Subject: Camera drone for our inspection crews

Hello,

We inspect bridges, towers and roofs, and we want a drone with several rotors that carries a mirrorless camera. We would take 250 a year. Our crews fly them and we pay for every repair, so a propeller or a motor has to be changed on site with hand tools in ten minutes. The aircraft should also come apart without tools, so that a damaged section can be swapped from stock.

The camera must look straight ahead, straight up under a bridge deck and straight down, with no aircraft in the picture. Its 16 mm lens sees 73° across and 52° high. The picture must stay level and on target while the aircraft leans up to 25° any way. Camera and lens weigh 340 g. The body is 101 mm wide, with a 1/4-20 UNC tripod thread, an infrared release window in the grip and a mini HDMI socket.

Payload is 0.8 kg, counting the camera and whatever holds it, and it should survive a 4 g landing. With our camera we need 0.28 hours (17 minutes) of hover from a full battery to a flat one. Our chargers suit 11.1 V lithium-polymer packs. Ready to fly with full payload it may weigh 2.6 kg, and with propellers on it must fit in 900 by 950 mm. If one motor fails, the pilot should still be able to land. We work in drizzle. The aircraft itself needs a stop button that works even when its software has hung.

We can pay about 9,000 euros each, without the camera. The maker is a small instrument workshop. It has no dust extraction for carbon fibre, and can afford steel tools only for shapes it needs by the thousand.

Regards,
Head of flight operations

# The design

## What the picture and the landing ask for

The view decides the layout. The lens sees 36.5° to each side, so no propeller may come closer to the nose line than that. To look straight up or down while the aircraft leans 25°, the camera must tilt 90 + 25 = 115° each way. To stay level it must roll 25°.

A 4 g landing puts 0.8 × 9.81 × 4 = 31 N on the camera. At full payload the aircraft weighs 1,100 + 426 + 800 = 2,326 g, so the feet take 91 N together.

## Keeping eight propellers out of the picture

One dead motor must not end the flight, which rules out four rotors. I take eight propellers of 200 mm at 213 mm pitch, which leaves 13 mm between tips.

| Layout | Result |
|---|---|
| Four larger propellers | Less hover power, but one failure brings it down |
| Ring of eight | The front discs come within 7 mm of the centreline. To clear them the camera must go at least 360 mm ahead, and the battery would need to sit 0.8 × 360 / 0.426 = 680 mm behind to balance it |
| Two parallel rails, 570 mm apart | View clear by 1°, but the rear arms nearly double in length, with 35 g more tube in the cross and over twice the landing lever at the rear |
| Two rails in a V, open ahead | View clear, short rear arms: chosen |

Each rail stands 14.5° off the centreline. Measured from the tilt axis at the lens, which sits 15 mm off centre, the nearest disc begins 39° off the nose. The outside is 770 × 819 mm over the propellers.

The camera sits ahead of the body, 134 mm before the middle of the rotor pattern, with its axis 94 mm above the ground. Looking up, the lens is above everything else. The battery lies behind and balances part of it: 0.426 × 80 = 34 kg mm against up to 0.8 × 134 = 107. The front rotors lift more for it, and the whole aircraft's balance has still to be worked out.

## One battery or two

Ideal hover power at 2,126 g with our camera is 121 W for these discs. About half the input is lost in blades, motors and controllers, so I count on 247 W. One 6.25 Ah pack holds 69.4 Wh: 69.4 / 247 = 0.28 h. A second pack would bring the aircraft to 2.75 kg, over the limit.

## Rails, cross and feet

Carbon is closed to this workshop, so the frame is aluminium tube: rails 16 × 0.8, cross arms 10 × 1. The feet stand directly under the rail clamps, so the rails' own weight doesn't pass through the cross. With 91 N on four feet, a front arm sees at most 91 / 4 × 292 mm = 6.6 N m at its damper post. That is 6,600 / 58 mm³ = 114 MPa, against about 270 for 6061-T6.

A landing may also fall on one foot. A rear arm's tube then sees 91 × 142 / 58 = 223 MPa and holds. Its printed end doesn't: the hollow plug sees 91 × 25.4 / 40 mm³ = 58 MPa, and PA12 breaks at about 48. The rear ends must become aluminium. A front arm sees 91 × 292 mm = 26.6 N m, or 26,600 / 58 = 459 MPa, which would bend it in 6061-T6. So the front arms are 7075-T6, which yields at about 455, and each has a 120 mm liner of the same alloy bonded in at the centre joint's end. Arm and liner together have 80 mm³: 26,600 / 80 = 333 MPa at the post. Where the liner ends, the arm alone sees 91 × 237 / 58 = 372 MPa. A thicker wall over the whole length would weigh more, and the hover has no weight to spare.

Each foot is also the thumb knob of the screw that joins rail to cross. Undo four knobs and two loom plugs, and the aircraft is in three parts. Clamps on tubes hold by a slit and an M2 screw, and a 2 mm grooved pin fixes place and angle, so none relies on friction alone.

## Rotors

Each motor has a 22 × 7 stator and drives its propeller directly. Hover takes 247 / 8 = 31 W each. Even if all of that reached the shaft at an estimated 7,000 rpm, it would be 0.042 N m, against 0.07 rated and 0.1 peak. Only the outer rings of the two 684 bearings are pressed in. The shaft slips through by hand, so no fitting force passes through the balls.

The motor mount has two ways under its seat for a hexagon key. A motor comes off with two screws and three bullet connectors while the mount stays on the rail.

## Two camera axes

The aircraft yaws, so a pan axis would only add mass. Roll is ±30° and tilt ±120°. Both use the same geared servo, 0.3 N m rated and 0.6 peak, at 300°/s. The rated torque holds 0.8 kg up to 0.3 / 7.85 = 38 mm off an axis. A slot in the tray gives the camera screw 11 mm of choice sideways, for bodies whose thread sits elsewhere.

A one-sided arm would hang the camera from one end of the tilt shaft and need a long double bearing. A fork needs one small bearing each side, loaded with about 13 and 18 N in a 4 g landing. Its two 1.5 mm plates stand 10 mm apart and are bolted to spacers, which makes them far stiffer than one 3 mm plate.

The roll shaft carries the whole fork:

- **Bearings:** their centres are 15 mm apart and the load is 78.5 mm ahead of the front one. That bearing takes 193 N, against about 440 static for a 686.
- **Shaft, 6 mm:** 31 × 78.5 / 20.6 mm³ = 118 MPa, about half the yield of 303 steel.
- **Support rod, 8 × 1:** 31 × 139 / 34 mm³ = 127 MPa if it works alone. A hand nut also draws a 90° groove onto two wedges, which hold the mount level.

## Materials and processes at 250 a year

| Pieces | Material | Process and what it asks |
|---|---|---|
| Rails, rear arms, support rod | Aluminium 6061-T6 | Sawn tube, holes drilled in jigs |
| Front arms and their liners | Aluminium 7075-T6 | Sawn tube; arms drilled in jigs, liners turned from 8 to 7.7 mm to slide in |
| Base plate, yoke plates, cage frame, tray | Aluminium 6061-T6 | Laser-cut, flat |
| Centre joint, roll back, yoke hub, cage blocks | Aluminium 6061-T6 | Milled, inside corners rounded for the cutter |
| Deck, battery tray, housings, clamps, posts, feet and other small fittings | PA12 | Powder-printed, bearing seats bored after |
| Motor mount, two propellers | PA6-GF30 | Injection-moulded, with draft |
| Cover | ASA | Vacuum-formed, 5° draft |
| Motor base and bell | Aluminium 6061-T6 | Turned, then milled |
| Pivot shafts | Stainless 303 | Turned, flat milled |
| Motor shaft | Stainless 420 | Turned, hardened, ground |
| Flux ring | Mild steel | Turned, zinc-plated |
| Support rod's end | Aluminium 6061-T6 | Turned |
| Rail caps | Acetal | Turned |
| Boards | FR4 | Etched, assembled, coated |

The price and the tooling limit settle this table. Sixteen nylon shapes need no tools. Steel moulds go only to the mounts, 2,000 a year, and the propellers, 1,000 of each hand.

Bought in are servos, bearings, stators and magnets, battery, radios, antennas, connectors and screws.

## Current, signals and rain

Eight controllers at 12 A make 96 A, through a 120 A battery plug. Each side's loom carries 48 A behind a 60 A fuse. The controllers lie inside the rails, where a thermal pad passes their heat to the tube. Each has its own fuse and bus isolator, so a dead one leaves the other seven running.

Flight and payload have separate 5 V supplies, so a stalled servo can't stop the autopilot. The compass sits almost 100 mm ahead of the loom sockets. The camera's leads loop across the roll axis and round the tilt axis.

The stop button clears a latch with no processor between, and that shuts every gate driver.

Against drizzle, the cover's mouth leads into a drained well, the rear louvres fall outward, and the boards are varnished.

## Building and repairing it

Motors and controller strips come first, then rails, body and camera mount. The front arms get their liners before their posts, and the cross is bonded in a flat jig. The body goes onto four rubber dampers, then cover, rails and feet. The mount slides in from the front. Camera and battery follow, and propellers go on last.

## Check against the brief

| Target | Verdict |
|---|---|
| 900 × 950 mm | Met: 770 × 819 |
| 2.6 kg | Met: 2.33 kg at full payload |
| 17 min hover | To be tested: 17 min with our camera at the estimated 247 W, with no reserve. Full payload gives about 15 min. If it draws more, the pack must grow, and the mass limit leaves 0.27 kg for that |
| Clear view | Met up, ahead and down with the aircraft level: the discs begin at 39° against 36.5°. When the camera rolls, a disc may enter a picture corner, which lies 42° off the middle: to be worked out from the lens's entrance pupil at 25° of roll, and tested. If a disc shows, the mount must move ahead |
| 25° lean | Range met: roll 30° against 25°, tilt 120° against 115°. How steadily the servos hold the picture is to be tested |
| 0.8 kg at 4 g | Missed if one rear foot takes it, until the rear arm ends are aluminium. The other pieces worked out above hold on four feet, and the arm tubes also hold a landing taken by one foot. All four arms must then be tested before release, together with their ends, posts and centre joint, with 91 N on one foot |
| Camera fit | Met: slotted tray for bodies up to 111 mm wide against 101, infrared emitter, HDMI converter |
| 11.1 V packs | Met: one 3S lithium-polymer pack, 11.1 V |
| Motor failure | To be tested. The other seven must take over its lift. First their torque must be worked out against the 0.1 N m peak, with a front outer motor dead at full payload |
| Ten-minute repair | To be tested |
| Apart without tools | Met: three parts |
| Drizzle | To be tested. It is not sealed |
| Hardware stop | Missed. The latch works without software, but the button is 39 mm from a propeller disc and must be reached from above. Before release it must move to a place outside the discs, which a hand reaches without passing over or between them. The frame ends inside the discs, so an outrigger and its lead have to be worked out, and their weight saved elsewhere |
| 9,000 euros | Not costed: the parts list has yet to be priced. Printed nylon, plain tube and only three steel moulds serve it |

The model doesn't yet have the moved stop button or the aluminium rear arm ends: the button still sits in the cover's side, and those ends are still among the sixteen nylon shapes.

One more trade-off: the controllers come out as a strip of four, after cap, saddle and grommets. That is a bench repair, so crews swap the whole rail.

design.py (build123d, millimetres) builds the pieces and their assembly, and ends with product, the parts list, where each made piece names the folder of its shop programs. Its other words: bodies: what moves as one, the first standing still; joins: how the copies of a body hold; joints: a tree, each at 0 in the pose drawn; cables: drawn only; order: each copy with the way it comes from, and how far; show: about six seconds of the product at work; yearly: how many are made in a year; spec: the ratings, loads, sizes and flows of such a product; drives: what moves each axis; tools: tool points with their payload; balances: it walks, flies, swims or balances; tolerances: datums, sizes and fits that matter, by piece. Part 1 of 4:

FILE: design.py
"""V-form octocopter with a two-axis camera mount. The nose points to -y;"left" is the aircraft's own, +x."""

import functools
import math

from build123d import *


# Rotor pattern. Stations run along a rail from its middle, forward.
VEE = 14.5  # each rail against the centre line
RAIL_X, RAIL_Z = 205, 33
ROTOR_PITCH = 213
ROTOR_STATIONS = [k * ROTOR_PITCH for k in (1.5, 0.5, -0.5, -1.5)]
SIDES = (1, -1)

RAIL_D, RAIL_WALL, RAIL_LENGTH = 16, 0.8, 666
RAIL_BORE = RAIL_D - 2 * RAIL_WALL
LEAD_HOLE_D, LEAD_HOLE_OFF, LEAD_HOLE_ANGLE = 9, 14, 10  # for the grommet beside each motor, outboard of straight down
GROMMET_BORE, GROMMET_OUTSIDE, GROMMET_INSIDE = 5, (12, 1.2), (10.5, 0.8)  # its lips: across, thick
MOTOR_BULLET, RAIL_BULLET, BULLET_PLUG, BULLET_SOCKET = (2, 3.2), (3.5, 5), 5, 11  # gold bullet connectors: pin, sleeve; lengths of their halves
MOTOR_BULLET_AT, MOTOR_BULLET_PITCH = (11, 12.8, 4), 3.8  # three in a row, in the leads' loop beside the mount
RAIL_BULLET_AT, BUS_CONNECTOR, BUS_CONNECTOR_AT = (-7.5, 2.55, -2.2), (6.9, 4.2, 10.5), (-13, 0, 2.45)  # inside the saddle
LOOM_D, LOOM_HOLE_D, LOOM_STATION, SADDLE_LENGTH, SADDLE_DROOP = 8.5, 11, -69, 42, 5
SADDLE_SECTIONS = ((-1, 12, 8.6), (-22, 7.5, 7.3), (-SADDLE_LENGTH, 5.8, 5.8))  # place, half width, half height
SADDLE_FLANGE, SADDLE_EDGE, SADDLE_ROOM, LOOM_END = (RAIL_D + 2.8, 30), -2, (12, 23.5, 10.4), 30  # across, long
SADDLE_PEG, SADDLE_PEG_Y, SADDLE_TIE_Y, TIE_BAND = (1.8, 1), 9.5, 13.4, (2.5, 1)  # two pegs place the saddle, and two ties hold it
LOOM_GRIP, LOOM_GRIP_SEAT, LOOM_GRIP_SQUEEZE = (9.7, 20), 8, 0.2  # rubber sleeve that stands out of the saddle's mouth
MARKER_STATION, MARKER_LENGTH = 260, 55
CAP_D, CAP_HEAD, CAP_PLUG, CAP_BORE = 18, 3, 8, 11
CAP_SEAT_D, CAP_PRESS, CAP_BARBS, BARB_PITCH, BARB_GROOVE = 14.6, 0.1, 3, 2, (0.9, 0.35)  # the rail's ends are reamed for the barbed plug
CONTROLLER = (13, 72, 1.2)  # inside the rail
CONTROLLER_STATIONS, PAD_Y, PAD_PITCH = (248, 35, -150, -248), 32.8, 4.3
SLEEVE_WALL, SLEEVE_TOP, SLEEVE_LENGTH, CUSHION, CUSHION_AT = 0.3, 3.1, 80, (6, 30), 14  # the sleeve is shrunk shut round the leads

CROSS_Y, CROSS_Z = 55, 19
ARM_D, ARM_WALL, ARM_START, FRONT_ARM, REAR_ARM = 10, 1, 7, 345, 182
LINER_BORE, LINER_LENGTH = 6, 120  # bonded into each front arm
ARM_ANGLES = (-45, -135, 45, 135)  # front left, front right, rear left, rear right
SOCKET_D, SOCKET_REACH, ARM_PLUG, GLUE_GAP = 10.2, 25, 14, 0.3
JOINT, JOINT_EDGE, JOINT_CORNER, JOINT_WAY_D, DRILL_POINT = 12, 4, 4.5, 5, 0.3  # the centre joint's square arms
SIN_V, COS_V = math.sin(math.radians(VEE)), math.cos(math.radians(VEE))
CLAMP_STATIONS = ((RAIL_X - CROSS_Y) / (COS_V - SIN_V), -(RAIL_X + CROSS_Y) / (COS_V + SIN_V))
FRONT_REACH, REAR_REACH = ((RAIL_X + s * SIN_V) * math.sqrt(2) for s in CLAMP_STATIONS)
EYE_D, EYE_LOW = 11.5, 13.5
ANTENNA_AHEAD, JACK_SEAT, JACK_LENGTH, ANTENNA_LENGTH = 12, -7, 18, 106
VIDEO_REACH, VIDEO_AT, VIDEO_DROOP, VIDEO_D, VIDEO_LENGTH = 85, (0, -4, 13), 22, 6.5, 64
AERIAL_PLUG, AERIAL_NOSE = (4.5, 7), (2.4, 3)  # MMCX, on the video antenna: across, long

# Slit clamps, each drawn shut by an M2 screw at 0.05 N m. A grooved pin into the tube's drilled wall sets each one's place and angle.
PIN_D, PIN_LENGTH, PIN_HEAD, PIN_BULGE, PIN_BOSS_D = 2, 4, (3.5, 1.3), 0.05, 4.6  # ISO 8746
RAIL_PIN, ARM_PIN = RAIL_BORE / 2 + PIN_LENGTH, ARM_D / 2 - ARM_WALL + PIN_LENGTH  # seats of the heads; the tips end flush with the bores
RING_WALL, RING_PLAY, SLIT, EAR, NUT_SEAT, NUT = 2.2, 0.1, 1.6, 7.4, 2.5, 1.6
CLAMP_WALL, CLAMP_WIDTH, CLAMP_EAR_R, CLAMP_EAR_ANGLE, CLAMP_BOSS_D, INSERT_D = 3, 9, 12.8, 30, 8.4, 4
MOUNT_WIDTH, MOUNT_EAR_X, MOUNT_EAR_Z, MOUNT_SEAT, MOUNT_PLATE, MOUNT_TOP = 12, -15.8, -1.5, 13, 2.5, (27, 20)
KEY_WAY_D, CLIP_ROOM = 6, (8.5, 3.2)  # up to a motor screw on each side of the rail; under the shaft's circlip
MOUNT_RADIUS, MOUNT_LEAN, MOUNT_FLARE, GUSSET_ANGLE = (RAIL_D + RING_PLAY) / 2 + RING_WALL, 0.2, 0.8, 246
POST_REACH, POST_D, POST_TOP, POST_WIDTH, POST_WALL, POST_EAR_Z, POST_EAR_R = 72, 8, 33, 10, 2.5, -8, 3.2
FOOT_D, FOOT_SOLE_D, FOOT_HEIGHT, FOOT_NECK_D = 12.5, 10, 10, 5.5
FLUTES, FLUTE_D, FLUTE_AT, WAVE_WASHER = 8, 3, 6.8, 0.5
FOOT_SEAT, FOOT_HEX, DAMPER_STUD, DAMPER_THREAD = 7, 5.5, 4.5, 4.5

# Outrunner
BASE_D, BASE_FLANGE, BASE_STEP_D, BASE_TUBE_D, BASE_TOP, BASE_BORE = 26, 4, 12.4, 11, 16.5, 8
BASE_HOLES = ((0, 8), (9.5, 0), (0, -8), (-9.5, 0))
BASE_NOTCH_AT, BASE_NOTCH_D = 10.2, 7
STATOR_D, STATOR_Z, STATOR_STACK, SLOTS, POLES, AIR_GAP = 22, 7.5, 7, 12, 14, 0.25
CAN_D, CAN_BORE, CAN_Z, CAN_TOP, RING_EDGE = 28, 26, 6, 16, 0.2
BELL_SKIRT, BELL_RECESS_D, BELL_FLOOR, BELL_RIM, BELL_CROWN, BELL_HUB_D = 14.6, 23.6, 17, 17.4, 19.8, 13
WINDOWS, WINDOW_AT, WINDOW_WIDTH, WINDOW_ARC = 5, 9.3, 4, 30
PROP_SEAT, DRIVE_D, DRIVE_FLATS, DRIVE_HEIGHT, STUD_D, STUD_TOP = 23, 8, 6.5, 1.5, 5, 36
SHAFT_D, SHAFT_LOW, SHAFT_TOP, SHAFT_PRESS = 3.99, -2.5, 22, 0.03  # ground to h5: it slips through the bearings, and is pressed onto the floor of the bell's hole
SHAFT_EDGE, SHAFT_LEAD, BELL_DRILL, UNREAMED = 0.3, 0.9, 3.8, 0.5  # the long chamfer clears the end of that hole
SHIM, CLIP_D, CLIP_THICK, CLIP_GROOVE = 0.5, 3.2, 0.6, 0.65  # groove for DIN 6799 3.2
PRELOAD_WASHER = (4.1, 5.8, BELL_FLOOR - BASE_TOP)  # a wave washer of three turns, 0.8 high when free, takes up the end play with 9 N; drawn flat
MOTOR_BEARING, PIVOT_BEARING = (4, 9, 4, 5.6), (6, 13, 5, 8.2)  # 684 and 686: bore, outside, width, inner ring
MOTOR_SEAT_D, PIVOT_SEAT_D = MOTOR_BEARING[1] - 0.01, PIVOT_BEARING[1] - 0.08

# Propeller 200 x 115
PROP_HUB_D, PROP_LOW, PROP_HIGH, PROP_RECESS, PROP_WASHER, BLADE_EDGE, BLADE_AHEAD = 13.5, 3.5, 3.2, 1, 1, 0.6, 0.4
BLADE = [(4, 7.5, 0, 3), (9, 8, 5, 2.8), (16, 11.5, 19, 2.3), (25, 16.5, 26, 1.9), (36, 20.5, 24.5, 1.6), (48, 22, 20.5, 1.4),
         (60, 21, 17, 1.25), (72, 18.5, 14.5, 1.15), (83, 15, 12.5, 1.05), (91, 11.5, 11.5, 1), (97, 7.5, 10.5, 0.9), (100, 3.5, 10.5, 0.85)]
BLADE_ANGLES = (0, 35, 12, 35, 25, 35, 30, 25)

PLATE, PLATE_Z, PLATE_HALF, BODY_FRONT, BODY_BACK = 2, 46, 44, -2, 112
BATTERY, BATTERY_Y, BATTERY_Z = (50, 140, 29), 10, 33
BAY_FRONT, BATTERY_PAD, BATTERY_PAD_Z = 8, (30, 10), 55  # foam keeps the battery against its catch
BAY_HALF, BAY_WALL, BOW_Y, BOW_Z, TRAY_BACK, FLANGE, CHINE = 25.5, 1.6, -36, 41, 108, 2, 2
NOSE_LUG_HALF = 3  # on the bow, for the cover's nose screws
LATCH_ROOT, LATCH_Y, LATCH_WIDTH, LATCH_THICK, LATCH_BARB, LATCH_HOOK = 68, 104, 16, 3, 2.2, 0.4  # the barb leans ahead, so a pull draws it in
LATCH_TAB, LATCH_TRAVEL, LATCH_RIB, STIRRUP = (124, 21), 3.2, (11, 5), (99, 105, 2.5)  # tip's y, z; to the stop; long, deep; y, y, thick
KEY_Y, KEY_Z, KEY = (96, 110), 50.5, (1.5, 3)  # a rib in the bay lets the battery in one way only
DECK_FRONT, DECK_ROOF, DECK_TOP = 6, 62.5, 100  # under the cover
COLUMNS = [(x, y) for x in (-31.5, 31.5) for y in (18, 98)]
BOARD, BOARD_Y, POWER_Z, SPACER = (72, 92, 1.6), 58, 69, 10
FLIGHT_Z = POWER_Z + BOARD[2] + SPACER
GUIDE_SCREWS, GUIDE_BOSS_D = [(x, y) for x in (-15, 15) for y in (8.8, 107.4)], 5
LOOM_PLUG, BATTERY_PLUG, PLUG_Y, LOOM_SOCKET_X, BATTERY_SOCKET_Y = (18, 8.5, 14), (21, 9.5, 14), 81, 42, 106  # sockets: wide, high, long
PLUG_Z, BATTERY_PLUG_Z = (POWER_Z + BOARD[2] + size[1] / 2 for size in (LOOM_PLUG, BATTERY_PLUG))
RIBBON_Y, GPS_PLUG, COMPASS_PLUG, PLUG_INSET = 40, (17, 27), (-22.5, 16.5), 3.3  # the boards' small plugs; the payload's lies across from the ribbon's
COMPASS, COMPASS_AT = (14, 3, 13), (12, -29.5, 55)  # in the bow, 100 ahead of the power board's heavy copper
LAMP_AT, LIGHT_PIPE, LIGHT_PIPE_HEAD = (12, 99.5), (3, 25.4), (3.8, 1)  # shows in the roof while the drives are enabled
RADIO_X, RADIO_Y, RADIO_ROWS, RECEIVER_Y = 17.5, 76, 22, 48
COVER_R, COVER_WALL, COVER_DRAFT, COVER_EDGE, RIM_Z, NOSE_Y = 46.5, 1, 5, 3, 50, -48
COVER_SIDE = [(-60, 64), (-3, 79), (-0.5, 100), (12, 110)]  # y, z over nose, brow and roof
COVER_END = [(20, 110), (52, 95.5)]  # x, z of the roof's shoulder
MOUTH_LOW, MOUTH_HIGH, MOUTH_R = (22.5, 82.5), (15.5, 101.5), 4.5  # half width and z of its lower and upper edge
WELL_HALF, WELL_FLOOR, WELL_WALL, WELL_DRAIN, WELL_NOTCH, COVER_GAP = 22, 81.5, 1.4, (2.5, -19.5), (3.6, 86.5), 0.4  # behind the mouth; across, x; high, z
PLUG_WINDOW, BATTERY_WINDOW, PLUG_WINDOW_R = (20, 10.5), (22, 10.5), 2.5
NOSE_SCREWS, SIDE_SCREWS, BUTTON_AT, BUTTON_D = (54, 63), ((23, 72), (53, 72), (107, 88)), (54, 86.5), 6
BUTTON_STEM = (3.4, 3.3)  # across, and from the cover's skin to 0.1 short of the switch
WING_SLOT, WING_SLOT_X, WING_SLOT_Y = (16, 9), 36, (36, 55, 79)  # in the base plate; the antennas' leads pass them
BOW_SLOTS, FLOOR_WINDOWS = ((-20, 46, 20), (1, 46, 7)), ((26, (44, 26, 7)), (48.5, (44, 11, 4)), (82, (44, 28, 4)))  # y, long, wide; y, (long, wide, corner)
TRAY_VENT, TRAY_VENT_Y, TRAY_VENT_Z, LATCH_SLOT = (14, 5), (4, 34, 58, 82), 39, 1.5
ROOF_WINDOW, ROOF_WINDOW_Y, BAY_VENT, BAY_VENT_Y, BAY_VENT_Z = (40, 40, 10), (35, 83), (11, 7), (32, 49, 67, 84), 56
FRONT_WINDOW, FRONT_WINDOW_Z = (34, 12, 5), 73
LOUVRE_X, LOUVRE_Z, LOUVRE_HIGH, LOUVRE_DEEP = (20, 34), (65, 71, 77, 83), 3.5, 4  # they fall to the rear at 45 degrees
GUIDE_D, GUIDE_BLOCK, GUIDE_SEAT, GUIDE_FLOOR, RECEIVER_PAD = 12, (36, 5.6), 8, (4.5, 2.5), (24, 24, 2)  # the floor's cone begins and ends
GUIDE_Z = DECK_TOP - GUIDE_D

# Camera mount
AXIS_Z, TILT_Y, TILT_POSE = 94, -134, 27
ROD_D, ROD_WALL, ROD_FRONT, ROD_LENGTH, ROD_PIN_Y = 8, 1, -6, 109, -1.5
ROD_PLUG, ROD_COLLAR, ROD_STUD, ROD_SEAT_D = 12, 3, 18, 8.1
WEDGE_X, WEDGE_DEPTH, WEDGE_TIP = (6, 14), 2.5, 0.7  # the hand nut draws a 90 degree groove onto two wedges, which hold the mount level
SERVO, SERVO_AXIS, HORN_D, HORN, HORN_PCD, SERVO_SCREW = (34, 20, 23), 9.5, 16, 3, 12, (4, 3)
COLLAR_D, COLLAR, SHAFT_FLANGE, PILOT_D, PILOT = 8, 3.5, 1.5, 5, 0.8
FLAT, HUB_PLAY, HUB_SPACER, SET_SCREW, SET_THREAD = 2.5, 0.02, 1, 4, 8  # a set screw on each shaft's flat; its thread starts so far from the axis
END_PLAY, SHAFT_SHORT = 0.2, 0.6  # of the roll bearings' outer rings; of each shaft in its hub
SERVO_FACE = COLLAR + SHAFT_FLANGE + HORN  # behind the bearing
SERVO_BACK = SERVO_FACE + SERVO[2]
CASE_WALL, BOSS_D, LIP_D, LIP, HORN_ROOM_D = 2, 18, 11.4, 1, HORN_D + 1.2
ROLL_FACE, ROLL_BOSS_D, ROLL_ROOT = 0.5, 20, (23.6, 5)  # the boss flares into a solid front wall: across, long
ROLL_BOSS_EDGE = 1.5  # chamfer on the boss's end, clear of the round inside corners of the hub that turns about it
ROLL_Y, ROLL_SPAN, HUB_LENGTH, HUB_HALF, HUB_BACK, MILL_CORNER = -38, 20, 9, 18, 90.5, 3.5
ROLL_SCREWS = [(x, z) for x in (12.5, -28.5) for z in (-9, 9)]
ROLL_BLOCK, ROLL_BLOCK_END, BACK_PLATE = (28, 12, 3), DECK_FRONT - 1, 2  # round the rod: wide, high, corner
PAYLOAD_SOCKET, PAYLOAD_SOCKET_AT = (8, 18.5, 4.5), (-2, -24)  # on the roll housing
TILT_X, IDLER_X, BLOCK_LENGTH, BLOCK_SCREW, BLOCK_FOOT, BLOCK_NOSE = 63, -91, 9, 9.5, 5, (10, 7)
BOX_HALF, BOX_LOW, BOX_HIGH, BOX_FLANGE, BOX_JOINT = 12, -13, 31, 3, 98
BOX_VENT, BOX_VENT_PITCH, BOX_VENT_ROWS = (4, 2.2), 6, ((67.5, 15, 4), (92, 17, 3))  # x, z of the row's middle, count
POD_HALF, POD_LOW, POD_HIGH, POD_END, POD_LUG = 13.5, -25, 22, 116, 33
POD_SCREWS, POD_FRONT_SCREW = (27.8, -20.5), (101.5, 3)
CAMERA_BOARD, CAMERA_BOARD_AT, CAMERA_BOARD_SCREWS = (22, 34, 1.2), (109, 2), ((-7.5, 13.5), (7.5, -13.5))
CAMERA_PLUGS = ((-4, -12.8), (-4.5, -5.8), (4.3, 13))  # payload, camera and servo, of 7, 6 and 5 poles
YOKE_PLATE, YOKE_GAP, YOKE_BACK, YOKE_INSIDE, YOKE_NOTCH = 1.5, 10, 94, 68, 11  # the yoke's plan runs aft from the tilt axis
YOKE_EDGE = 0.3  # chamfer on both faces of a yoke plate, where hands and leads meet it
IDLER_TIP, DRIVE_TIP, YOKE_RADII = (-95, -87, 10), (92, 105, 16), (84, 98, 52)  # x, x, y; the outer arcs, and the inner ones
YOKE_SLOT, YOKE_SLOTS, TIE_X = (28, 9), ((-36, 79, 10), (38, 79, -10)), (-34, 36)
HUB_BOLTS = [(x, y) for x in (-14.5, 14.5) for y in (76, 87)]
END_BOLTS, BOX_BOLTS, SPACER_BOLTS = [(-91, 14), (-89.5, 28)], [(98.5, 20), (94.5, 34)], [(-63, 68), (66, 68.5)]
YOKE_BOLTS = HUB_BOLTS + END_BOLTS + BOX_BOLTS + SPACER_BOLTS
CAGE_PLATE, CAGE_Y, TRAY_Z = 2, 6, -33  # the cage's sizes run from the tilt axis, with the lens along -y
HOOP_OUTSIDE = [(-84, 57.5, 46), (65, 57.5, 12), (63.5, 40, 8), (57, 32, 10), (57, -34, 4), (63, -39, 3), (60, -44, 4), (-73, -44, 8), (-85, -18, 15)]
HOOP_INSIDE = [(-76, 51, 39), (57.5, 51, 6), (55.5, 39, 10), (51, 32, 10), (50, 14, 10), (50, TRAY_Z, 3), (-69, TRAY_Z, 4), (-77, -16, 10)]
BRACKET_X, BRACKET_SCREW, BRACKET_Z, TRAY_SCREW_Y = (-48, 34), 4.5, -38.5, 19
TRAY_X, TRAY_FRONT, TRAY_HOLE_D, TRIPOD_SLOT = (-57, 44), -22, 9, (3, 14, 6.6)  # x, x, wide: for bodies to 111 wide
TRAY_HOLES = [(x, y) for x in (-47, -35, -23, -11, 21, 33) for y in (-13, -1) if (x, y) != (21, -1)] + [(x, 13) for x in (-33, -21, -9, 5, 19)]
CAMERA_X, CAMERA_Y, CAMERA_TOP, LENS_AT, LENS_D, LENS_FRONT, TRIPOD_AT = (-56, 45), (-8, 14), 20, (15, -1.5), 58.5, -38, (5, -3)
GRIP_FRONT, REMOTE_AT, REMOTE_WINDOW = CAMERA_Y[0] - 14, (-45, 4), (4, 0.5)  # the infrared receiver's window in the grip: x, z; across, proud
EMITTER, EMITTER_LEAD_D = (9, 6, 3.5), 1.4  # stuck over that window

M2_CLEAR, M3_CLEAR, TAPPING_CLEAR, TAPPING_PILOT, LEAD_IN = 2.2, 3.2, 2.4, 1.7, 0.4
M2_LOOSE, M3_LOOSE, SINTER_PLAY = 2.4, 3.4, 0.5  # in pieces as sintered
CUT, KEEP = Mode.SUBTRACT, Mode.INTERSECT
X, Y, Z = Vector(1, 0, 0), Vector(0, 1, 0), Vector(0, 0, 1)
UP = (Align.CENTER, Align.CENTER, Align.MIN)


# Features and places

def pad(x, y, z, mode=Mode.ADD):
    """A block between limits."""
    with Locations((sum(x) / 2, sum(y) / 2, sum(z) / 2)):
        Box(abs(x[1] - x[0]), abs(y[1] - y[0]), abs(z[1] - z[0]), mode=mode)


def boss(d, start, way, length, mode=Mode.ADD):
    with Locations(Plane(start, z_dir=way)):
        Cylinder(d / 2, length, align=UP, mode=mode)


def bore(d, start, way, length):
    boss(d, start, way, length, CUT)


def lead_in(d, mouth, way):
    """Chamfers the mouth of a bore that runs on along way."""
    with Locations(Plane(mouth, z_dir=way)):
        Cone(d / 2 + LEAD_IN, d / 2 - LEAD_IN, 2 * LEAD_IN, align=UP, mode=CUT)


def seat(d, mouth, way, length):
    bore(d, mouth, way, length)
    lead_in(d, mouth, way)


def spin(profile, mode=Mode.ADD, plane=Plane.XZ):
    """Revolves (radius, height) corners about the plane's upright axis."""
    with BuildSketch(plane) as half:
        Polygon(*profile, align=None)
    revolve(half.sketch, Axis(plane.origin, plane.y_dir), mode=mode)


def nut_pocket(ear):
    """Keeps a slit clamp's M2 nut from turning."""
    with BuildSketch(Plane(ear).offset(-NUT_SEAT)) as pocket:
        RegularPolygon(2.05, 6, major_radius=False, rotation=30)
    extrude(pocket.sketch, -EAR / 2, mode=CUT)


def rounded(corners):
    """A flat outline through (x, y, radius) corners."""
    with BuildSketch() as outline:
        Polygon(*[c[:2] for c in corners], align=None)
        for x, y, radius in corners:
            if radius:
                fillet(outline.vertices().sort_by_distance((x, y))[0], radius)
    face = outline.face()
    return face if face.normal_at().Z > 0 else -face


def creases(part):
    """The edges where faces meet at an angle."""
    normals = {}
    for face in part.faces():
        for edge in face.edges():
            normals.setdefault(edge, []).append(face.normal_at(edge @ 0.5))
    return [edge for edge, pair in normals.items() if pair[0].get_angle(pair[-1]) > 5]


def aim(point, way):
    return Plane(point, z_dir=way).location


def at(place, *point):
    return (place * Pos(*point)).position


def along(place, way):
    return at(place, way) - place.position


def on_rail(side, station):
    """On a rail's axis: x outboard, y along the rail."""
    return Pos(side * (RAIL_X + station * SIN_V), -station * COS_V, RAIL_Z) * Rot(0, 0, VEE if side > 0 else 180 - VEE)


def on_arm(angle, reach):
    """On an arm's axis: x outward."""
    return Pos(0, CROSS_Y, CROSS_Z) * Rot(0, 0, angle) * Pos(reach, 0, 0)


def rail_pins(side):
    """Places along a rail, and the ways that the pins' heads face: under the motors and over the clamps."""
    return [(station, -Z) for station in ROTOR_STATIONS] + [(-side * station, Z) for station in CLAMP_STATIONS]


def peg_holes(side):
    """For the saddle, on each side of the loom's hole."""
    return [(-side * LOOM_STATION + end * SADDLE_PEG_Y, LOOM_WAY) for end in SIDES]


def on_cover(side, y, z, inset=0):
    """On the cover's side (or, with side 0, its nose): z outward."""
    lean = math.radians(COVER_DRAFT)
    back = (z - RIM_Z) * math.tan(lean)
    point, out = ((side * (COVER_R - back), y, z), side * X) if side else ((0, NOSE_Y + back, z), -Y)
    return aim(point, out * math.cos(lean) + Z * math.sin(lean)) * Pos(0, 0, -inset)


def lead_station(station):
    return station - math.copysign(LEAD_HOLE_OFF, station)


LEAD_WAY = Vector(math.sin(math.radians(LEAD_HOLE_ANGLE)), 0, -math.cos(math.radians(LEAD_HOLE_ANGLE)))
SADDLE = Rot(0, -SADDLE_DROOP, 0)
LOOM_WAY = along(SADDLE, -X)
POSTS = [on_arm(angle, POST_REACH) for angle in ARM_ANGLES]
DAMPER_SPOTS = [(p.position.X, p.position.Y) for p in POSTS]
CLAMP_EAR = Rot(0, CLAMP_EAR_ANGLE, 0) * Pos(CLAMP_EAR_R, 0, 0)
MOUNT_EAR = Pos(MOUNT_EAR_X, 0, MOUNT_EAR_Z) * Rot(180, 0, 0)
POST_EAR = Plane((0, 0, POST_EAR_Z), x_dir=Z, z_dir=Y).location
VIDEO_PLACE = Pos(VIDEO_AT) * Rot(-90 - VIDEO_DROOP, 0, 0)
# A servo drive has z along its shaft toward the load, z = 0 on the shaft's collar, and the servo's long end toward -x.
ROLL_DRIVE = Plane((0, ROLL_Y, AXIS_Z), x_dir=X, z_dir=-Y).location
TILT_DRIVE = Plane((TILT_X, 0, 0), x_dir=-Z, z_dir=-X).location


def jack_place(side):
    """The antenna's socket on a rear arm end, square to the rail."""
    return Rot(0, 0, side * (VEE - 45)) * Plane((JACK_SEAT, -side * ANTENNA_AHEAD, 0), x_dir=Y, z_dir=X).location


# Rails and cross

def make_rail(side):
    with BuildPart() as rail:
        with BuildSketch(Plane.XZ):
            Circle(RAIL_D / 2)
            Circle(RAIL_BORE / 2, mode=CUT)
        extrude(amount=RAIL_LENGTH / 2, both=True)
        for station in ROTOR_STATIONS:
            bore(LEAD_HOLE_D, (0, lead_station(station), 0), LEAD_WAY, RAIL_D)
        bore(LOOM_HOLE_D, (0, -side * LOOM_STATION, 0), LOOM_WAY, RAIL_D)
        for y, way in rail_pins(side) + peg_holes(side):
            bore(PIN_D, (0, y, 0), way, RAIL_D)
        for end in SIDES:
            bore(CAP_SEAT_D, (0, end * RAIL_LENGTH / 2, 0), -end * Y, CAP_PLUG + 1)
    return rail.part


def make_tube(d, wall, length, pin_at, pin_way):
    with BuildPart() as tube:
        with BuildSketch(Plane.YZ):
            Circle(d / 2)
            Circle(d / 2 - wall, mode=CUT)
        extrude(amount=length)
        bore(PIN_D, (pin_at, 0, 0), pin_way, d)
    return tube.part


def make_left_rail():
    return make_rail(1)


def make_right_rail():
    return make_rail(-1)


def make_front_arm():
    return make_tube(ARM_D, ARM_WALL, FRONT_ARM, POST_REACH - ARM_START, Y)


def make_arm_liner():
    """Strengthens a front arm from the centre joint to beyond its damper post, for a landing on one foot."""
    with BuildPart() as liner:
        with BuildSketch(Plane.YZ):
            Circle((ARM_D - GLUE_GAP) / 2 - ARM_WALL)
            Circle(LINER_BORE / 2, mode=CUT)
        extrude(amount=LINER_LENGTH)
    return liner.part


def make_rear_arm():
    return make_tube(ARM_D, ARM_WALL, REAR_ARM, POST_REACH - ARM_START, Y)


CAP_R = (CAP_SEAT_D + CAP_PRESS) / 2
CAP_PROFILE = [(CAP_R - 0.4, -CAP_PLUG), (CAP_R, -CAP_PLUG + 1), (CAP_R, 0), (CAP_D / 2, 0), (CAP_D / 2, CAP_HEAD - 0.8), (CAP_D / 2 - 0.8, CAP_HEAD)]
BARB_GROOVES = [(k + 1) * BARB_PITCH - CAP_PLUG for k in range(CAP_BARBS)]


def make_rail_cap():
    wide, deep = BARB_GROOVE
    with BuildPart() as cap:
        spin([(0, -CAP_PLUG), *CAP_PROFILE, (0, CAP_HEAD)])
        bore(CAP_BORE, (0, 0, -CAP_PLUG), Z, CAP_PLUG + 1)
        for z in BARB_GROOVES:
            spin([(CAP_R - deep, z), (CAP_D / 2, z), (CAP_D / 2, z + wide), (CAP_R - deep, z + wide)], CUT)
    return cap.part


def make_loom_saddle():
    """Covers the connectors between loom and controllers; with its ties cut, it slides back along the loom."""
    (flange, long), (room, deep, step), way = SADDLE_FLANGE, SADDLE_ROOM, LOOM_D / 2 + 0.2
    with BuildPart() as saddle:
        for x, wide, high in SADDLE_SECTIONS:
            with BuildSketch(Plane.YZ.offset(x)):
                Ellipse(wide, high)
        loft()
        boss(flange, (0, -long / 2, 0), Y, long)
        pad((SADDLE_EDGE, RAIL_D), (-long, long), (-RAIL_D, RAIL_D), CUT)
        bore(RAIL_D + 0.04, (0, -long, 0), Y, 2 * long)
        for side in SIDES:
            boss(SADDLE_PEG[0], (SADDLE_PEG[1] - RAIL_D / 2, side * SADDLE_PEG_Y, 0), -X, 2 * SADDLE_PEG[1])
        spin([(0, 0), (room / 2, 0), (room / 2, deep), (step / 2, deep), (way, LOOM_END), (way, SADDLE_LENGTH), (0, SADDLE_LENGTH)], CUT, Plane((0, 0, 0), x_dir=Y, z_dir=Z))
        with BuildSketch(Plane.XZ):  # a flat roof keeps the bus connector down on the bullets
            roof = BUS_CONNECTOR_AT[2] + BUS_CONNECTOR[1] / 2 + 0.05
            Polygon((-deep, roof), (BUS_CONNECTOR_AT[0], roof), (BUS_CONNECTOR_AT[0] + 4, room / 2), (-deep, room / 2), align=None)
        extrude(amount=room / 3, both=True)
        bore(LOOM_GRIP[0] - LOOM_GRIP_SQUEEZE, (-SADDLE_LENGTH, 0, 0), X, LOOM_GRIP_SEAT)
    return saddle.part


def mount_outline():
    """The seat's outline, drawn down with draft."""
    with BuildPart() as outline:
        with BuildSketch(Plane.XY.offset(MOUNT_SEAT)):
            SlotOverall(*MOUNT_TOP)
        extrude(amount=-MOUNT_SEAT - MOUNT_RADIUS - 1, taper=-1)
    return outline.part


def make_motor_mount():
    """Moulded: it parts under the seat, and two slides form bore and slit. The motor comes off with the mount on the rail."""
    radius, under, half = MOUNT_RADIUS, MOUNT_SEAT - MOUNT_PLATE, MOUNT_WIDTH / 2
    lean, shoulder, gusset = MOUNT_LEAN, MOUNT_EAR_X, math.radians(GUSSET_ANGLE)  # a gusset leads the ear's pull into the ring
    with BuildPart() as mount:
        with BuildSketch(Plane.XZ):
            Circle(radius)
            Polygon((shoulder, MOUNT_EAR_Z), (radius, 0), (radius + lean, under), (shoulder, under), align=None)
            Polygon((0, 0), (shoulder + 2.3, MOUNT_EAR_Z), (shoulder + 2.3, MOUNT_EAR_Z - EAR / 2), (radius * math.cos(gusset), radius * math.sin(gusset)), align=None)
        extrude(amount=MOUNT_WIDTH, both=True)
        with BuildSketch(Plane.YZ):
            flank = [(half - lean, -radius - 1), (half, MOUNT_EAR_Z), (half + MOUNT_FLARE, under)]
            Polygon(*flank, *[(-y, z) for y, z in flank[::-1]], align=None)
        extrude(amount=RAIL_D, both=True, mode=KEEP)
        pad((-RAIL_D, RAIL_D), (-RAIL_D, RAIL_D), (under, MOUNT_SEAT))
        add(mount_outline(), mode=KEEP)
        with BuildSketch(Plane.XY.offset(MOUNT_EAR_Z)):
            with Locations((MOUNT_EAR_X + 5.5, 0)):
                SlotOverall(18, MOUNT_WIDTH - 3 * lean)
        extrude(amount=EAR / 2, both=True)
        boss(PIN_BOSS_D, (0, 0, 0), -Z, RAIL_PIN)
        bore(RAIL_D + RING_PLAY, (0, -MOUNT_WIDTH, 0), Y, 2 * MOUNT_WIDTH)
        bore(PIN_D, (0, 0, 0), -Z, RAIL_PIN)
        pad((-20, 0), (-MOUNT_WIDTH, MOUNT_WIDTH), (MOUNT_EAR_Z - SLIT / 2, MOUNT_EAR_Z + SLIT / 2), CUT)
        bore(M2_CLEAR, (MOUNT_EAR_X, 0, MOUNT_EAR_Z - EAR), Z, 2 * EAR)
        nut_pocket(MOUNT_EAR)
        bore(CLIP_ROOM[0], (0, 0, MOUNT_SEAT), -Z, CLIP_ROOM[1])
        for x, y in BASE_HOLES[1::2]:
            bore(M3_CLEAR, (x, y, under), Z, MOUNT_PLATE)
            with Locations((x, y, -radius)):
                Cone(KEY_WAY_D / 2 + lean, KEY_WAY_D / 2, radius + under, align=UP, mode=CUT)
    return mount.part


def make_rail_clamp():
    inside = RAIL_D + RING_PLAY
    with BuildPart() as clamp:
        boss(inside + 2 * CLAMP_WALL, (0, -CLAMP_WIDTH / 2, 0), Y, CLAMP_WIDTH)
        chamfer(clamp.edges().filter_by(GeomType.CIRCLE), 0.6)
        boss(CLAMP_BOSS_D, (0, 0, CROSS_Z - RAIL_Z), Z, 8)
        chamfer(clamp.edges().sort_by(Axis.Z)[0], LEAD_IN)
        boss(PIN_BOSS_D, (0, 0, 0), Z, RAIL_PIN)
        with BuildSketch(Plane(CLAMP_EAR).offset(EAR / 2)):
            with Locations((-2.5, 0)):
                RectangleRounded(12, CLAMP_WIDTH - 1.2, 3)
        extrude(amount=-EAR / 2 - NUT_SEAT - NUT)
        for side in SIDES:
            seat(inside, (0, side * CLAMP_WIDTH / 2, 0), -side * Y, CLAMP_WIDTH)
        with Locations(CLAMP_EAR):
            Box(12, 2 * CLAMP_WIDTH, SLIT, mode=CUT)
            Cylinder(M2_LOOSE / 2, EAR, mode=CUT)
        nut_pocket(CLAMP_EAR)
        bore(INSERT_D, (0, 0, CROSS_Z - RAIL_Z), Z, 8)
        bore(PIN_D, (0, 0, 0), Z, RAIL_PIN)
    return clamp.part


def make_foot():
    """Foot and thumb knob in one, on the head of the screw that holds a rail clamp to the cross."""
    with BuildPart() as foot:
        spin([(0, 0), (FOOT_SOLE_D / 2 - 0.6, 0), (FOOT_SOLE_D / 2, 0.8), (FOOT_D / 2, 7), (FOOT_D / 2, FOOT_HEIGHT - 1.2), (FOOT_D / 2 - 1.2, FOOT_HEIGHT),
              (FOOT_NECK_D / 2, FOOT_HEIGHT), (FOOT_NECK_D / 2, EYE_LOW - WAVE_WASHER), (0, EYE_LOW - WAVE_WASHER)])
        with PolarLocations(FLUTE_AT, FLUTES):
            Cylinder(FLUTE_D / 2, FOOT_HEIGHT, align=UP, mode=CUT)
        with BuildSketch():
            RegularPolygon((FOOT_HEX + GLUE_GAP) / 2, 6, major_radius=False)
        extrude(amount=FOOT_SEAT, mode=CUT)
        bore(M3_CLEAR, (0, 0, 0), Z, EYE_LOW)
    return foot.part


def joint_outline():
    with BuildSketch() as plan:
        for angle in (0, 90):
            Rectangle(2 * SOCKET_REACH, JOINT, rotation=angle)
        fillet(plan.vertices().sort_by_distance((0, 0))[:4], JOINT_CORNER)
    return plan.sketch


def make_centre_joint():
    floor, point = ARM_START, DRILL_POINT * SOCKET_D
    with BuildPart() as joint:
        extrude(joint_outline(), JOINT / 2, both=True)
        fillet([edge for edge in joint.edges() if abs((edge @ 0.5).Z) > JOINT / 2 - 0.1 and (edge @ 0.5).length < SOCKET_REACH], JOINT_EDGE)
        for way in (X, Y, -X, -Y):
            seat(SOCKET_D, way * SOCKET_REACH, -way, SOCKET_REACH - floor)
            with Locations(Plane(way * floor, z_dir=-way)):
                Cone(SOCKET_D / 2, 0, point, align=UP, mode=CUT)
        for way in (X, Y):  # the antenna leads turn into the rear arms
            bore(JOINT_WAY_D - 1, (0, 0, 0), way, floor)
        bore(JOINT_WAY_D, (0, 0, -JOINT_WAY_D / 2), Z, JOINT)
    return joint.part


def arm_end(gap):
    """A bonded plug and an eye in which the rail clamp sits; gap: from the tube's end to the eye."""
    low = EYE_LOW - CROSS_Z
    plug = (ARM_D - GLUE_GAP) / 2 - ARM_WALL
    spin([(0, 0), (plug, 0), (plug, ARM_PLUG - LEAD_IN), (plug - LEAD_IN, ARM_PLUG), (0, ARM_PLUG)], plane=Plane((-gap, 0, 0), x_dir=Y, z_dir=Z))
    boss(ARM_D + 0.6, (-gap, 0, 0), X, gap)
    pad((-10, 1), (-6, 6), (1, 6), CUT)
    boss(EYE_D, (0, 0, low), Z, 1 - low)
    seat(CLAMP_BOSS_D + SINTER_PLAY, (0, 0, 1), -Z, 1)
    bore(M3_LOOSE, (0, 0, low), Z, -low)


def make_front_arm_end():
    with BuildPart() as end:
        arm_end(FRONT_REACH - ARM_START - FRONT_ARM)
    return end.part


def make_rear_arm_end(side):
    gap, jack = REAR_REACH - ARM_START - REAR_ARM, jack_place(side)
    inward = along(jack, -Z)
    with BuildPart() as end:
        arm_end(gap)
        boss(9, jack.position, inward, 11)
        bore(9.6, jack.position, -inward, 12)
        seat(4 + GLUE_GAP, jack.position, inward, 14)
        bore(4.5, (-gap + 4, 0, 0), -X, 20)
    return end.part


def make_left_arm_end():
    return make_rear_arm_end(1)


def make_right_arm_end():
    return make_rear_arm_end(-1)


def make_damper_post():
    top, radius, lug = POST_TOP - CROSS_Z, (ARM_D + RING_PLAY) / 2 + POST_WALL, NUT_SEAT + NUT
    with BuildPart() as post:
        with BuildSketch(Plane.YZ):  # the ring runs out into its ears
            Circle(radius)
            with Locations((0, POST_EAR_Z + 2)):
                RectangleRounded(2 * lug, 2 * POST_EAR_R + 4, 1)
            flank = [(0.85 * radius, -0.5 * radius), (lug, POST_EAR_Z - 1)]
            Polygon(*flank[::-1], *[(-y, z) for y, z in flank], align=None)
        extrude(amount=POST_WIDTH / 2, both=True)
        boss(POST_D, (0, 0, 4), Z, top - 4)
        boss(PIN_BOSS_D, (0, 0, 0), Y, ARM_PIN)
        for side in SIDES:
            seat(ARM_D + RING_PLAY, (side * POST_WIDTH / 2, 0, 0), -side * X, POST_WIDTH)
        pad((-POST_WIDTH, POST_WIDTH), (-SLIT / 2, SLIT / 2), (-15, 0), CUT)
        bore(M2_LOOSE, (0, -EAR, POST_EAR_Z), Y, 2 * EAR)
        bore(PIN_BOSS_D, (0, EAR / 2, POST_EAR_Z), Y, EAR)
        nut_pocket(POST_EAR)
        bore(INSERT_D, (0, 0, top), -Z, DAMPER_STUD + 1.5)
        bore(PIN_D, (0, 0, 0), Y, ARM_PIN)
    return post.part


def make_antenna_holder():
    arm, way = Vector(-1, 1, 0).normalized(), along(VIDEO_PLACE, Z)
    with BuildPart() as holder:
        boss(ARM_D + 3.4, -4.5 * arm, arm, 9)
        boss(VIDEO_D + 3, VIDEO_PLACE.position, way, 11)
        boss(6, (0, 0, 0), Z, 9)
        bore(ARM_D + GLUE_GAP, -20 * arm, arm, 40)
        bore(VIDEO_D + GLUE_GAP, VIDEO_PLACE.position, way, 30)
    return holder.part


# Motor and propeller

BASE_PROFILE = [(BASE_D / 2 - 0.4, 0), (BASE_D / 2, 0.4), (BASE_D / 2, BASE_FLANGE), (BASE_STEP_D / 2, BASE_FLANGE), (BASE_STEP_D / 2, STATOR_Z),
                (BASE_TUBE_D / 2, STATOR_Z), (BASE_TUBE_D / 2, BASE_TOP - 0.3), (BASE_TUBE_D / 2 - 0.3, BASE_TOP)]
BEARING_SEAT = [(MOTOR_SEAT_D / 2 + 0.3, 0), (MOTOR_SEAT_D / 2, 0.3), (MOTOR_SEAT_D / 2, MOTOR_BEARING[2]), (BASE_BORE / 2, MOTOR_BEARING[2])]


def make_motor_base():
    with BuildPart() as base:
        spin([*BASE_PROFILE, *[(r, BASE_TOP - z) for r, z in BEARING_SEAT], *BEARING_SEAT[::-1]])
        with BuildSketch():
            with PolarLocations(BASE_NOTCH_AT + 3, 4, start_angle=45):
                SlotCenterToCenter(6, BASE_NOTCH_D)
            with Locations(*BASE_HOLES):
                Circle(1.5)
        extrude(amount=BASE_FLANGE, mode=CUT)
    return base.part


SPIGOT_R = CAN_BORE / 2 - 0.02
BELL_PROFILE = [(SPIGOT_R - 0.3, BELL_SKIRT), (SPIGOT_R, BELL_SKIRT + 0.3), (SPIGOT_R, CAN_TOP), (CAN_D / 2, CAN_TOP), (CAN_D / 2, BELL_RIM),
                (BELL_HUB_D / 2, BELL_CROWN), (BELL_HUB_D / 2, PROP_SEAT), (DRIVE_D / 2, PROP_SEAT), (DRIVE_D / 2, PROP_SEAT + DRIVE_HEIGHT),
                (STUD_D / 2, PROP_SEAT + DRIVE_HEIGHT), (STUD_D / 2, STUD_TOP - 0.6), (STUD_D / 2 - 0.6, STUD_TOP)]


def make_motor_bell():
    hole, reamed = (SHAFT_D - SHAFT_PRESS) / 2, SHAFT_TOP - UNREAMED
    with BuildPart() as bell:
        spin([*BELL_PROFILE, (0, STUD_TOP), (0, SHAFT_TOP), (BELL_DRILL / 2, SHAFT_TOP), (BELL_DRILL / 2, reamed), (hole, reamed), (hole, BELL_FLOOR + 0.3),
              (hole + 0.3, BELL_FLOOR), (BELL_RECESS_D / 2, BELL_FLOOR), (BELL_RECESS_D / 2, BELL_SKIRT)])
        with BuildSketch(Plane.XY.offset(BELL_FLOOR)):  # cooling windows
            for k in range(WINDOWS):
                SlotArc(Edge.make_circle(WINDOW_AT, start_angle=k * 360 / WINDOWS, end_angle=k * 360 / WINDOWS + WINDOW_ARC), WINDOW_WIDTH)
        extrude(amount=PROP_SEAT - BELL_FLOOR, dir=Z, mode=CUT)
        for side in SIDES:  # flats that drive the propeller
            pad((-DRIVE_D, DRIVE_D), (side * DRIVE_FLATS / 2, side * DRIVE_D), (PROP_SEAT, PROP_SEAT + DRIVE_HEIGHT), CUT)
    return bell.part


def make_flux_ring():
    with BuildPart() as ring:
        with BuildSketch(Plane.XY.offset(CAN_Z)):
            Circle(CAN_D / 2)
            Circle(CAN_BORE / 2, mode=CUT)
        extrude(amount=CAN_TOP - CAN_Z)
        chamfer(ring.edges().filter_by(GeomType.CIRCLE).group_by(SortBy.RADIUS)[-1], RING_EDGE)
    return ring.part


GROOVE_LOW = -SHIM - CLIP_THICK  # the circlip bears on this flank


def make_motor_shaft():
    r, groove_top = SHAFT_D / 2, GROOVE_LOW + CLIP_GROOVE
    with BuildPart() as shaft:
        spin([(0, SHAFT_LOW), (r - SHAFT_EDGE, SHAFT_LOW), (r, SHAFT_LOW + SHAFT_EDGE), (r, SHAFT_TOP - SHAFT_LEAD), (r - SHAFT_EDGE, SHAFT_TOP), (0, SHAFT_TOP)])
        spin([(CLIP_D / 2, groove_top), (CLIP_D / 2, GROOVE_LOW), (SHAFT_D, GROOVE_LOW), (SHAFT_D, groove_top)], CUT)
    return shaft.part


def blade_section(radius, chord, angle, thick, hand):
    """Flat below and cambered above; hand 1 leads toward +y, and so lifts turning anticlockwise from above."""
    def point(part, rise):
        run = (BLADE_AHEAD - part) * chord
        return Vector(radius, hand * run * math.cos(math.radians(angle)), run * math.sin(math.radians(angle)) + rise)

    back = [point(part, BLADE_EDGE / 2 + (thick - BLADE_EDGE) * full) for part, full in ((0, 0), (0.1, 0.62), (0.33, 1), (0.65, 0.72), (1, 0))]
    corners = [back[-1], point(1, -BLADE_EDGE / 2), point(0, -BLADE_EDGE / 2), back[0]]
    return Wire([Edge.make_spline(back, parameters=[0, 0.1, 0.33, 0.65, 1]), *(Edge.make_line(a, b) for a, b in zip(corners, corners[1:]))])


@functools.cache
def make_propeller(hand):
    blade, hub = Solid.make_loft([blade_section(*row, hand) for row in BLADE]), PROP_HUB_D / 2
    with BuildPart() as propeller:
        spin([(0, -PROP_LOW), (hub - 0.15, -PROP_LOW), (hub, 0), (hub - 0.2, PROP_HIGH), (0, PROP_HIGH)])
        with PolarLocations(0, 2):
            add(blade)
        bore(STUD_D + 0.1, (0, 0, -PROP_LOW), Z, PROP_LOW + PROP_HIGH)
        bore(10.3, (0, 0, PROP_HIGH), -Z, PROP_RECESS)
        with BuildSketch(Plane.XY.offset(-PROP_LOW)):
            Circle(DRIVE_D / 2 + 0.15)
            Rectangle(2 * DRIVE_D, DRIVE_FLATS + 0.2, mode=KEEP)
        extrude(amount=DRIVE_HEIGHT + 0.3, mode=CUT)
    return propeller.part


def make_propeller_ccw():
    return make_propeller(1)


def make_propeller_cw():
    return make_propeller(-1)


# Body

@functools.cache
def cover_body(inset, back=BODY_BACK):
    """The solid under the cover's skin, that much further in."""
    far, roof = 170, COVER_SIDE[-1][1]
    side = rounded([(-60, 0, 0), (*COVER_SIDE[0], 0), *[(y, z, r) for (y, z), r in zip(COVER_SIDE[1:], (3, 5, 8))], (far, roof, 0), (far, 0, 0)][::-1])
    end = rounded([(-COVER_END[1][0], 0, 0), (COVER_END[1][0], 0, 0), (*COVER_END[1], 0), (COVER_END[0][0], roof - 0.3, 15), (-COVER_END[0][0], roof - 0.3, 15),
                   (-COVER_END[1][0], COVER_END[1][1], 0)])
    with BuildPart() as body:
        with BuildSketch(Plane.XY.offset(RIM_Z)):
            with Locations((0, NOSE_Y + far / 2 + 30)):
                SlotOverall(far + 60 - 2 * inset, 2 * (COVER_R - inset), rotation=90)
        extrude(amount=roof - RIM_Z + 2, taper=COVER_DRAFT)
        for plane, outline in ((Plane.YZ, side), (Plane.XZ, end)):
            with BuildSketch(plane):
                add(outline)
                if inset:
                    offset(amount=-inset, kind=Kind.INTERSECTION)
            extrude(amount=far + 30, both=True, mode=KEEP)
        split(bisect_by=Plane.XZ.offset(-back), keep=Keep.TOP)
        fillet([edge for edge in creases(body.part) if (edge @ 0.5).Z > RIM_Z + 1 and (edge @ 0.5).Y < back - 0.1], COVER_EDGE - inset)
    return body.part


COVER_SCREWS = [on_cover(0, 0, z) for z in NOSE_SCREWS] + [on_cover(side, y, z) for side in SIDES for y, z in SIDE_SCREWS]
BUTTON_PLACE = on_cover(1, *BUTTON_AT)
LAMP_PLACE, LAMP_HOLE_D = Pos(*LAMP_AT, COVER_SIDE[-1][1] - 0.3), LIGHT_PIPE[0] + 0.1

def mouth_outline():
    half = [(*MOUTH_LOW, MOUTH_R), (*MOUTH_HIGH, MOUTH_R)]
    return rounded(half + [(-x, z, r) for x, z, r in half[::-1]])


def make_cover():
    with BuildPart() as cover:
        add(cover_body(0))
        add(cover_body(COVER_WALL), mode=CUT)
        with BuildSketch(Plane.XZ.offset(10)):
            add(mouth_outline())
        extrude(amount=-20, mode=CUT)
        with BuildSketch(Plane.YZ):
            with Locations((PLUG_Y, PLUG_Z)):
                RectangleRounded(*PLUG_WINDOW, PLUG_WINDOW_R)
        extrude(amount=COVER_R, both=True, mode=CUT)
        with Locations(*COVER_SCREWS):
            Cylinder(TAPPING_CLEAR / 2, 4, mode=CUT)
        with Locations(BUTTON_PLACE):
            Cylinder(BUTTON_D / 2, 4, mode=CUT)
        with Locations(LAMP_PLACE):
            Cylinder(LAMP_HOLE_D / 2, 4, mode=CUT)
    return cover.part


def base_plate_outline():
    """Two wings and a bar ahead of the battery, with an ear on each damper."""
    (ear_x, front), back, inside = DAMPER_SPOTS[0], DAMPER_SPOTS[2][1], BAY_HALF + BAY_WALL
    half = [(ear_x + 5, BODY_FRONT, 5), (ear_x + 5, front + 5, 4), (PLATE_HALF, front + 12, 5), (PLATE_HALF, back - 12, 5), (ear_x + 5, back - 5, 4),
            (ear_x + 5, BODY_BACK, 5), (inside, BODY_BACK, 2), (inside, DECK_FRONT, 1)]
    with BuildSketch() as plan:
        add(rounded(half + [(-x, y, r) for x, y, r in half[::-1]]))
        with Locations(*DAMPER_SPOTS):
            Circle(M3_LOOSE / 2, mode=CUT)
        with Locations(*COLUMNS):
            Circle(TAPPING_CLEAR / 2, mode=CUT)
        with Locations(*[(side * WING_SLOT_X, y) for side in SIDES for y in WING_SLOT_Y]):
            SlotOverall(*WING_SLOT, rotation=90, mode=CUT)
    return plan.sketch


def make_base_plate():
    with BuildPart() as plate:
        extrude(base_plate_outline(), PLATE)
    return plate.part


GUIDE_FACE = ROLL_BLOCK_END + 0.3


def make_rod_guide():
    """Leads the camera's rod from the mouth to the hand nut, ties the bulkheads together and carries the satellite receiver"""
    (wide, long), (cone, hole) = GUIDE_BLOCK, GUIDE_FLOOR
    apex, well, roof = ROLL_BLOCK_END - WEDGE_DEPTH, WELL_HALF + WELL_WALL, COVER_SIDE[-1][1]
    with BuildPart() as guide:
        pad((-well, well), (BODY_FRONT - 1, DECK_FRONT), (WELL_FLOOR - WELL_WALL, roof))  # a blind well takes the rain that comes in at the mouth
        add(cover_body(COVER_WALL + COVER_GAP), mode=KEEP)
        pad((-WELL_HALF, WELL_HALF), (NOSE_Y, DECK_FRONT - WELL_WALL), (WELL_FLOOR, roof), CUT)
        pad((0, well), (NOSE_Y, DECK_FRONT - WELL_WALL), (WELL_NOTCH[1] - WELL_NOTCH[0] / 2, WELL_NOTCH[1] + WELL_NOTCH[0] / 2), CUT)  # for the payload's lead
        bore(WELL_DRAIN[0], (WELL_DRAIN[1], (BODY_FRONT + DECK_FRONT) / 2, WELL_FLOOR), -Z, WELL_WALL)
        with BuildSketch(Plane((0, GUIDE_FACE, AXIS_Z), x_dir=X, z_dir=-Y)):
            RectangleRounded(ROLL_BLOCK[0] + 2 * SINTER_PLAY, ROLL_BLOCK[1] + 2 * SINTER_PLAY, ROLL_BLOCK[2])
        extrude(amount=WELL_WALL, mode=CUT)
        boss(GUIDE_D - 0.4, (0, DECK_FRONT, AXIS_Z), Y, BODY_BACK - DECK_FRONT)
        for y in (DECK_FRONT, BODY_BACK - long):
            pad((-wide / 2, wide / 2), (y, y + long), (GUIDE_Z, DECK_TOP))
        with BuildSketch(Plane.XY.offset(DECK_TOP)):
            with Locations((0, RECEIVER_Y)):
                RectangleRounded(*RECEIVER_PAD[:2], 3)
        extrude(amount=-RECEIVER_PAD[2])
        for side in SIDES:
            with BuildSketch(Plane.YZ.offset(side * WEDGE_X[0])):
                Polygon(*[(apex + abs(z), AXIS_Z + z) for z in (apex - DECK_FRONT, DECK_FRONT - apex, WEDGE_TIP, -WEDGE_TIP)], align=None)
            extrude(amount=WEDGE_X[1] - WEDGE_X[0], dir=side * X)
        seat(ROD_SEAT_D, (0, GUIDE_FACE, AXIS_Z), Y, DECK_FRONT + long - GUIDE_FACE)
        way, stud = (ROD_D + SINTER_PLAY) / 2, (4 + SINTER_PLAY) / 2
        spin([(0, DECK_FRONT + long), (way, DECK_FRONT + long), (way, BODY_BACK - cone), (stud, BODY_BACK - hole), (stud, BODY_BACK), (0, BODY_BACK)], CUT, Plane.XY.offset(AXIS_Z))
        for x, y in GUIDE_SCREWS:
            boss(GUIDE_BOSS_D, (x, y, GUIDE_Z), Z, GUIDE_D)
            bore(TAPPING_CLEAR, (x, y, GUIDE_Z), Z, GUIDE_D)
    return guide.part


def hull(inset, back):
    """The tray's boat shape: flat under the battery, rising to a rounded bow."""
    half, floor = BAY_HALF + BAY_WALL - inset, BATTERY_Z - BAY_WALL + inset
    with BuildPart() as body:
        with BuildSketch(Plane.YZ):
            Polygon((BOW_Y - 1, BOW_Z + inset), (BAY_FRONT, floor), (back, floor), (back, 70), (BOW_Y - 1, 70), align=None)
        extrude(amount=half, both=True)
        with BuildSketch():
            add(rounded([(-half, back, 0), (-half, BOW_Y + 7 + inset, 12 - inset), (0, BOW_Y - 2 + inset, 40), (half, BOW_Y + 7 + inset, 12 - inset), (half, back, 0)]))
        extrude(amount=80, mode=KEEP)
        if not inset:
            fillet([edge for edge in creases(body.part) if max((edge @ end).Z for end in (0, 1)) < BOW_Z + 1 and (edge @ 0.5).Y < back - 1], CHINE)
    return body.part


def make_battery_tray():
    floor, side_x, under, gap = BATTERY_Z - BAY_WALL, COLUMNS[-1][0], BATTERY_Z - LATCH_THICK, LATCH_WIDTH / 2 + LATCH_SLOT
    (tip, tab), barb, bend, stop = LATCH_TAB, BATTERY_Z + LATCH_BARB, LATCH_Y + 7, under - LATCH_TRAVEL
    with BuildPart() as tray:
        add(hull(0, TRAY_BACK))
        with BuildSketch(Plane.XY.offset(PLATE_Z - FLANGE)):
            with Locations(*{(0, y) for x, y in COLUMNS}):
                SlotCenterToCenter(2 * side_x, 9)
        extrude(amount=FLANGE)
        pad((-NOSE_LUG_HALF, NOSE_LUG_HALF), (NOSE_Y, BOW_Y + 2), (RIM_Z + 1, NOSE_SCREWS[1] + 2.5))  # takes the cover's nose screws
        with BuildPart(mode=CUT):
            pad((-5, 5), (NOSE_Y - 1, NOSE_Y + 6), (RIM_Z, 70))
            add(cover_body(COVER_WALL), mode=CUT)
        add(hull(BAY_WALL, TRAY_BACK + 1), mode=CUT)
        with BuildPart():  # a flat seat holds the compass square to the aircraft
            x, y, z = COMPASS_AT
            pad((x - COMPASS[0] / 2, x + COMPASS[0] / 2), (BOW_Y, y), (z - COMPASS[2] / 2, z + COMPASS[2] / 2))
            add(hull(0, TRAY_BACK), mode=KEEP)
        pad((-40, 40), (BODY_FRONT - 0.5, TRAY_BACK), (PLATE_Z, 80), CUT)
        for side in SIDES:  # the bow's rim runs level up to the lug
            pad((side * NOSE_LUG_HALF, side * 40), (NOSE_Y, 0), (DECK_ROOF, 80), CUT)
        pad((-40, 40), (NOSE_Y, 0), (NOSE_SCREWS[1] + 2.5, 80), CUT)
        pad((-BAY_HALF, BAY_HALF), (LATCH_ROOT - LATCH_RIB[0], LATCH_ROOT), (BATTERY_Z - LATCH_RIB[1], BATTERY_Z))  # holds the latch's root square
        with BuildSketch():  # windows in the floor, and a gap that frees the latch
            for y, *slot in BOW_SLOTS:
                with Locations((0, y)):
                    SlotOverall(*slot)
            for y, window in FLOOR_WINDOWS:
                with Locations((0, y)):
                    RectangleRounded(*window)
            with Locations((0, TRAY_BACK)):
                Rectangle(2 * gap, TRAY_BACK - LATCH_ROOT)
        extrude(amount=BOW_Z + 3, mode=CUT)
        with BuildSketch(Plane.YZ):
            with Locations(*[(y, TRAY_VENT_Z) for y in TRAY_VENT_Y]):
                SlotOverall(*TRAY_VENT)
        extrude(amount=BAY_HALF + BAY_WALL, both=True, mode=CUT)
        with BuildSketch(Plane.YZ):  # the latch: a hook ahead, a ramp behind, and a tab dropped for a fingertip
            add(rounded([(LATCH_ROOT, under, 0), (bend - LATCH_THICK, under, 1), (bend - 1, tab - LATCH_THICK, 4), (tip, tab - LATCH_THICK, 1), (tip, tab + 1, 0.8), (tip - 3, tab, 0),
                         (bend + 1.5, tab, 1.5), (bend - 0.5, BATTERY_Z - 0.5, 1), (LATCH_Y + 1, barb, 0), (LATCH_Y - LATCH_HOOK, barb, 0), (LATCH_Y, BATTERY_Z, 0), (LATCH_ROOT, BATTERY_Z, 0)]))
        extrude(amount=LATCH_WIDTH / 2, both=True)
        with BuildSketch(Plane.XZ.offset(-STIRRUP[0])):  # stops the latch before it is overbent
            with Locations((0, floor)):
                Rectangle(2 * (gap + STIRRUP[2]), floor - stop + STIRRUP[2], align=(Align.CENTER, Align.MAX))
                Rectangle(2 * gap, floor - stop, align=(Align.CENTER, Align.MAX), mode=CUT)
        extrude(amount=STIRRUP[0] - STIRRUP[1])
        for x, y in COLUMNS:
            bore(TAPPING_CLEAR, (x, y, PLATE_Z), -Z, FLANGE)
        for place in COVER_SCREWS[:2]:
            bore(TAPPING_PILOT, place.position, along(place, -Z), 8)
    return tray.part
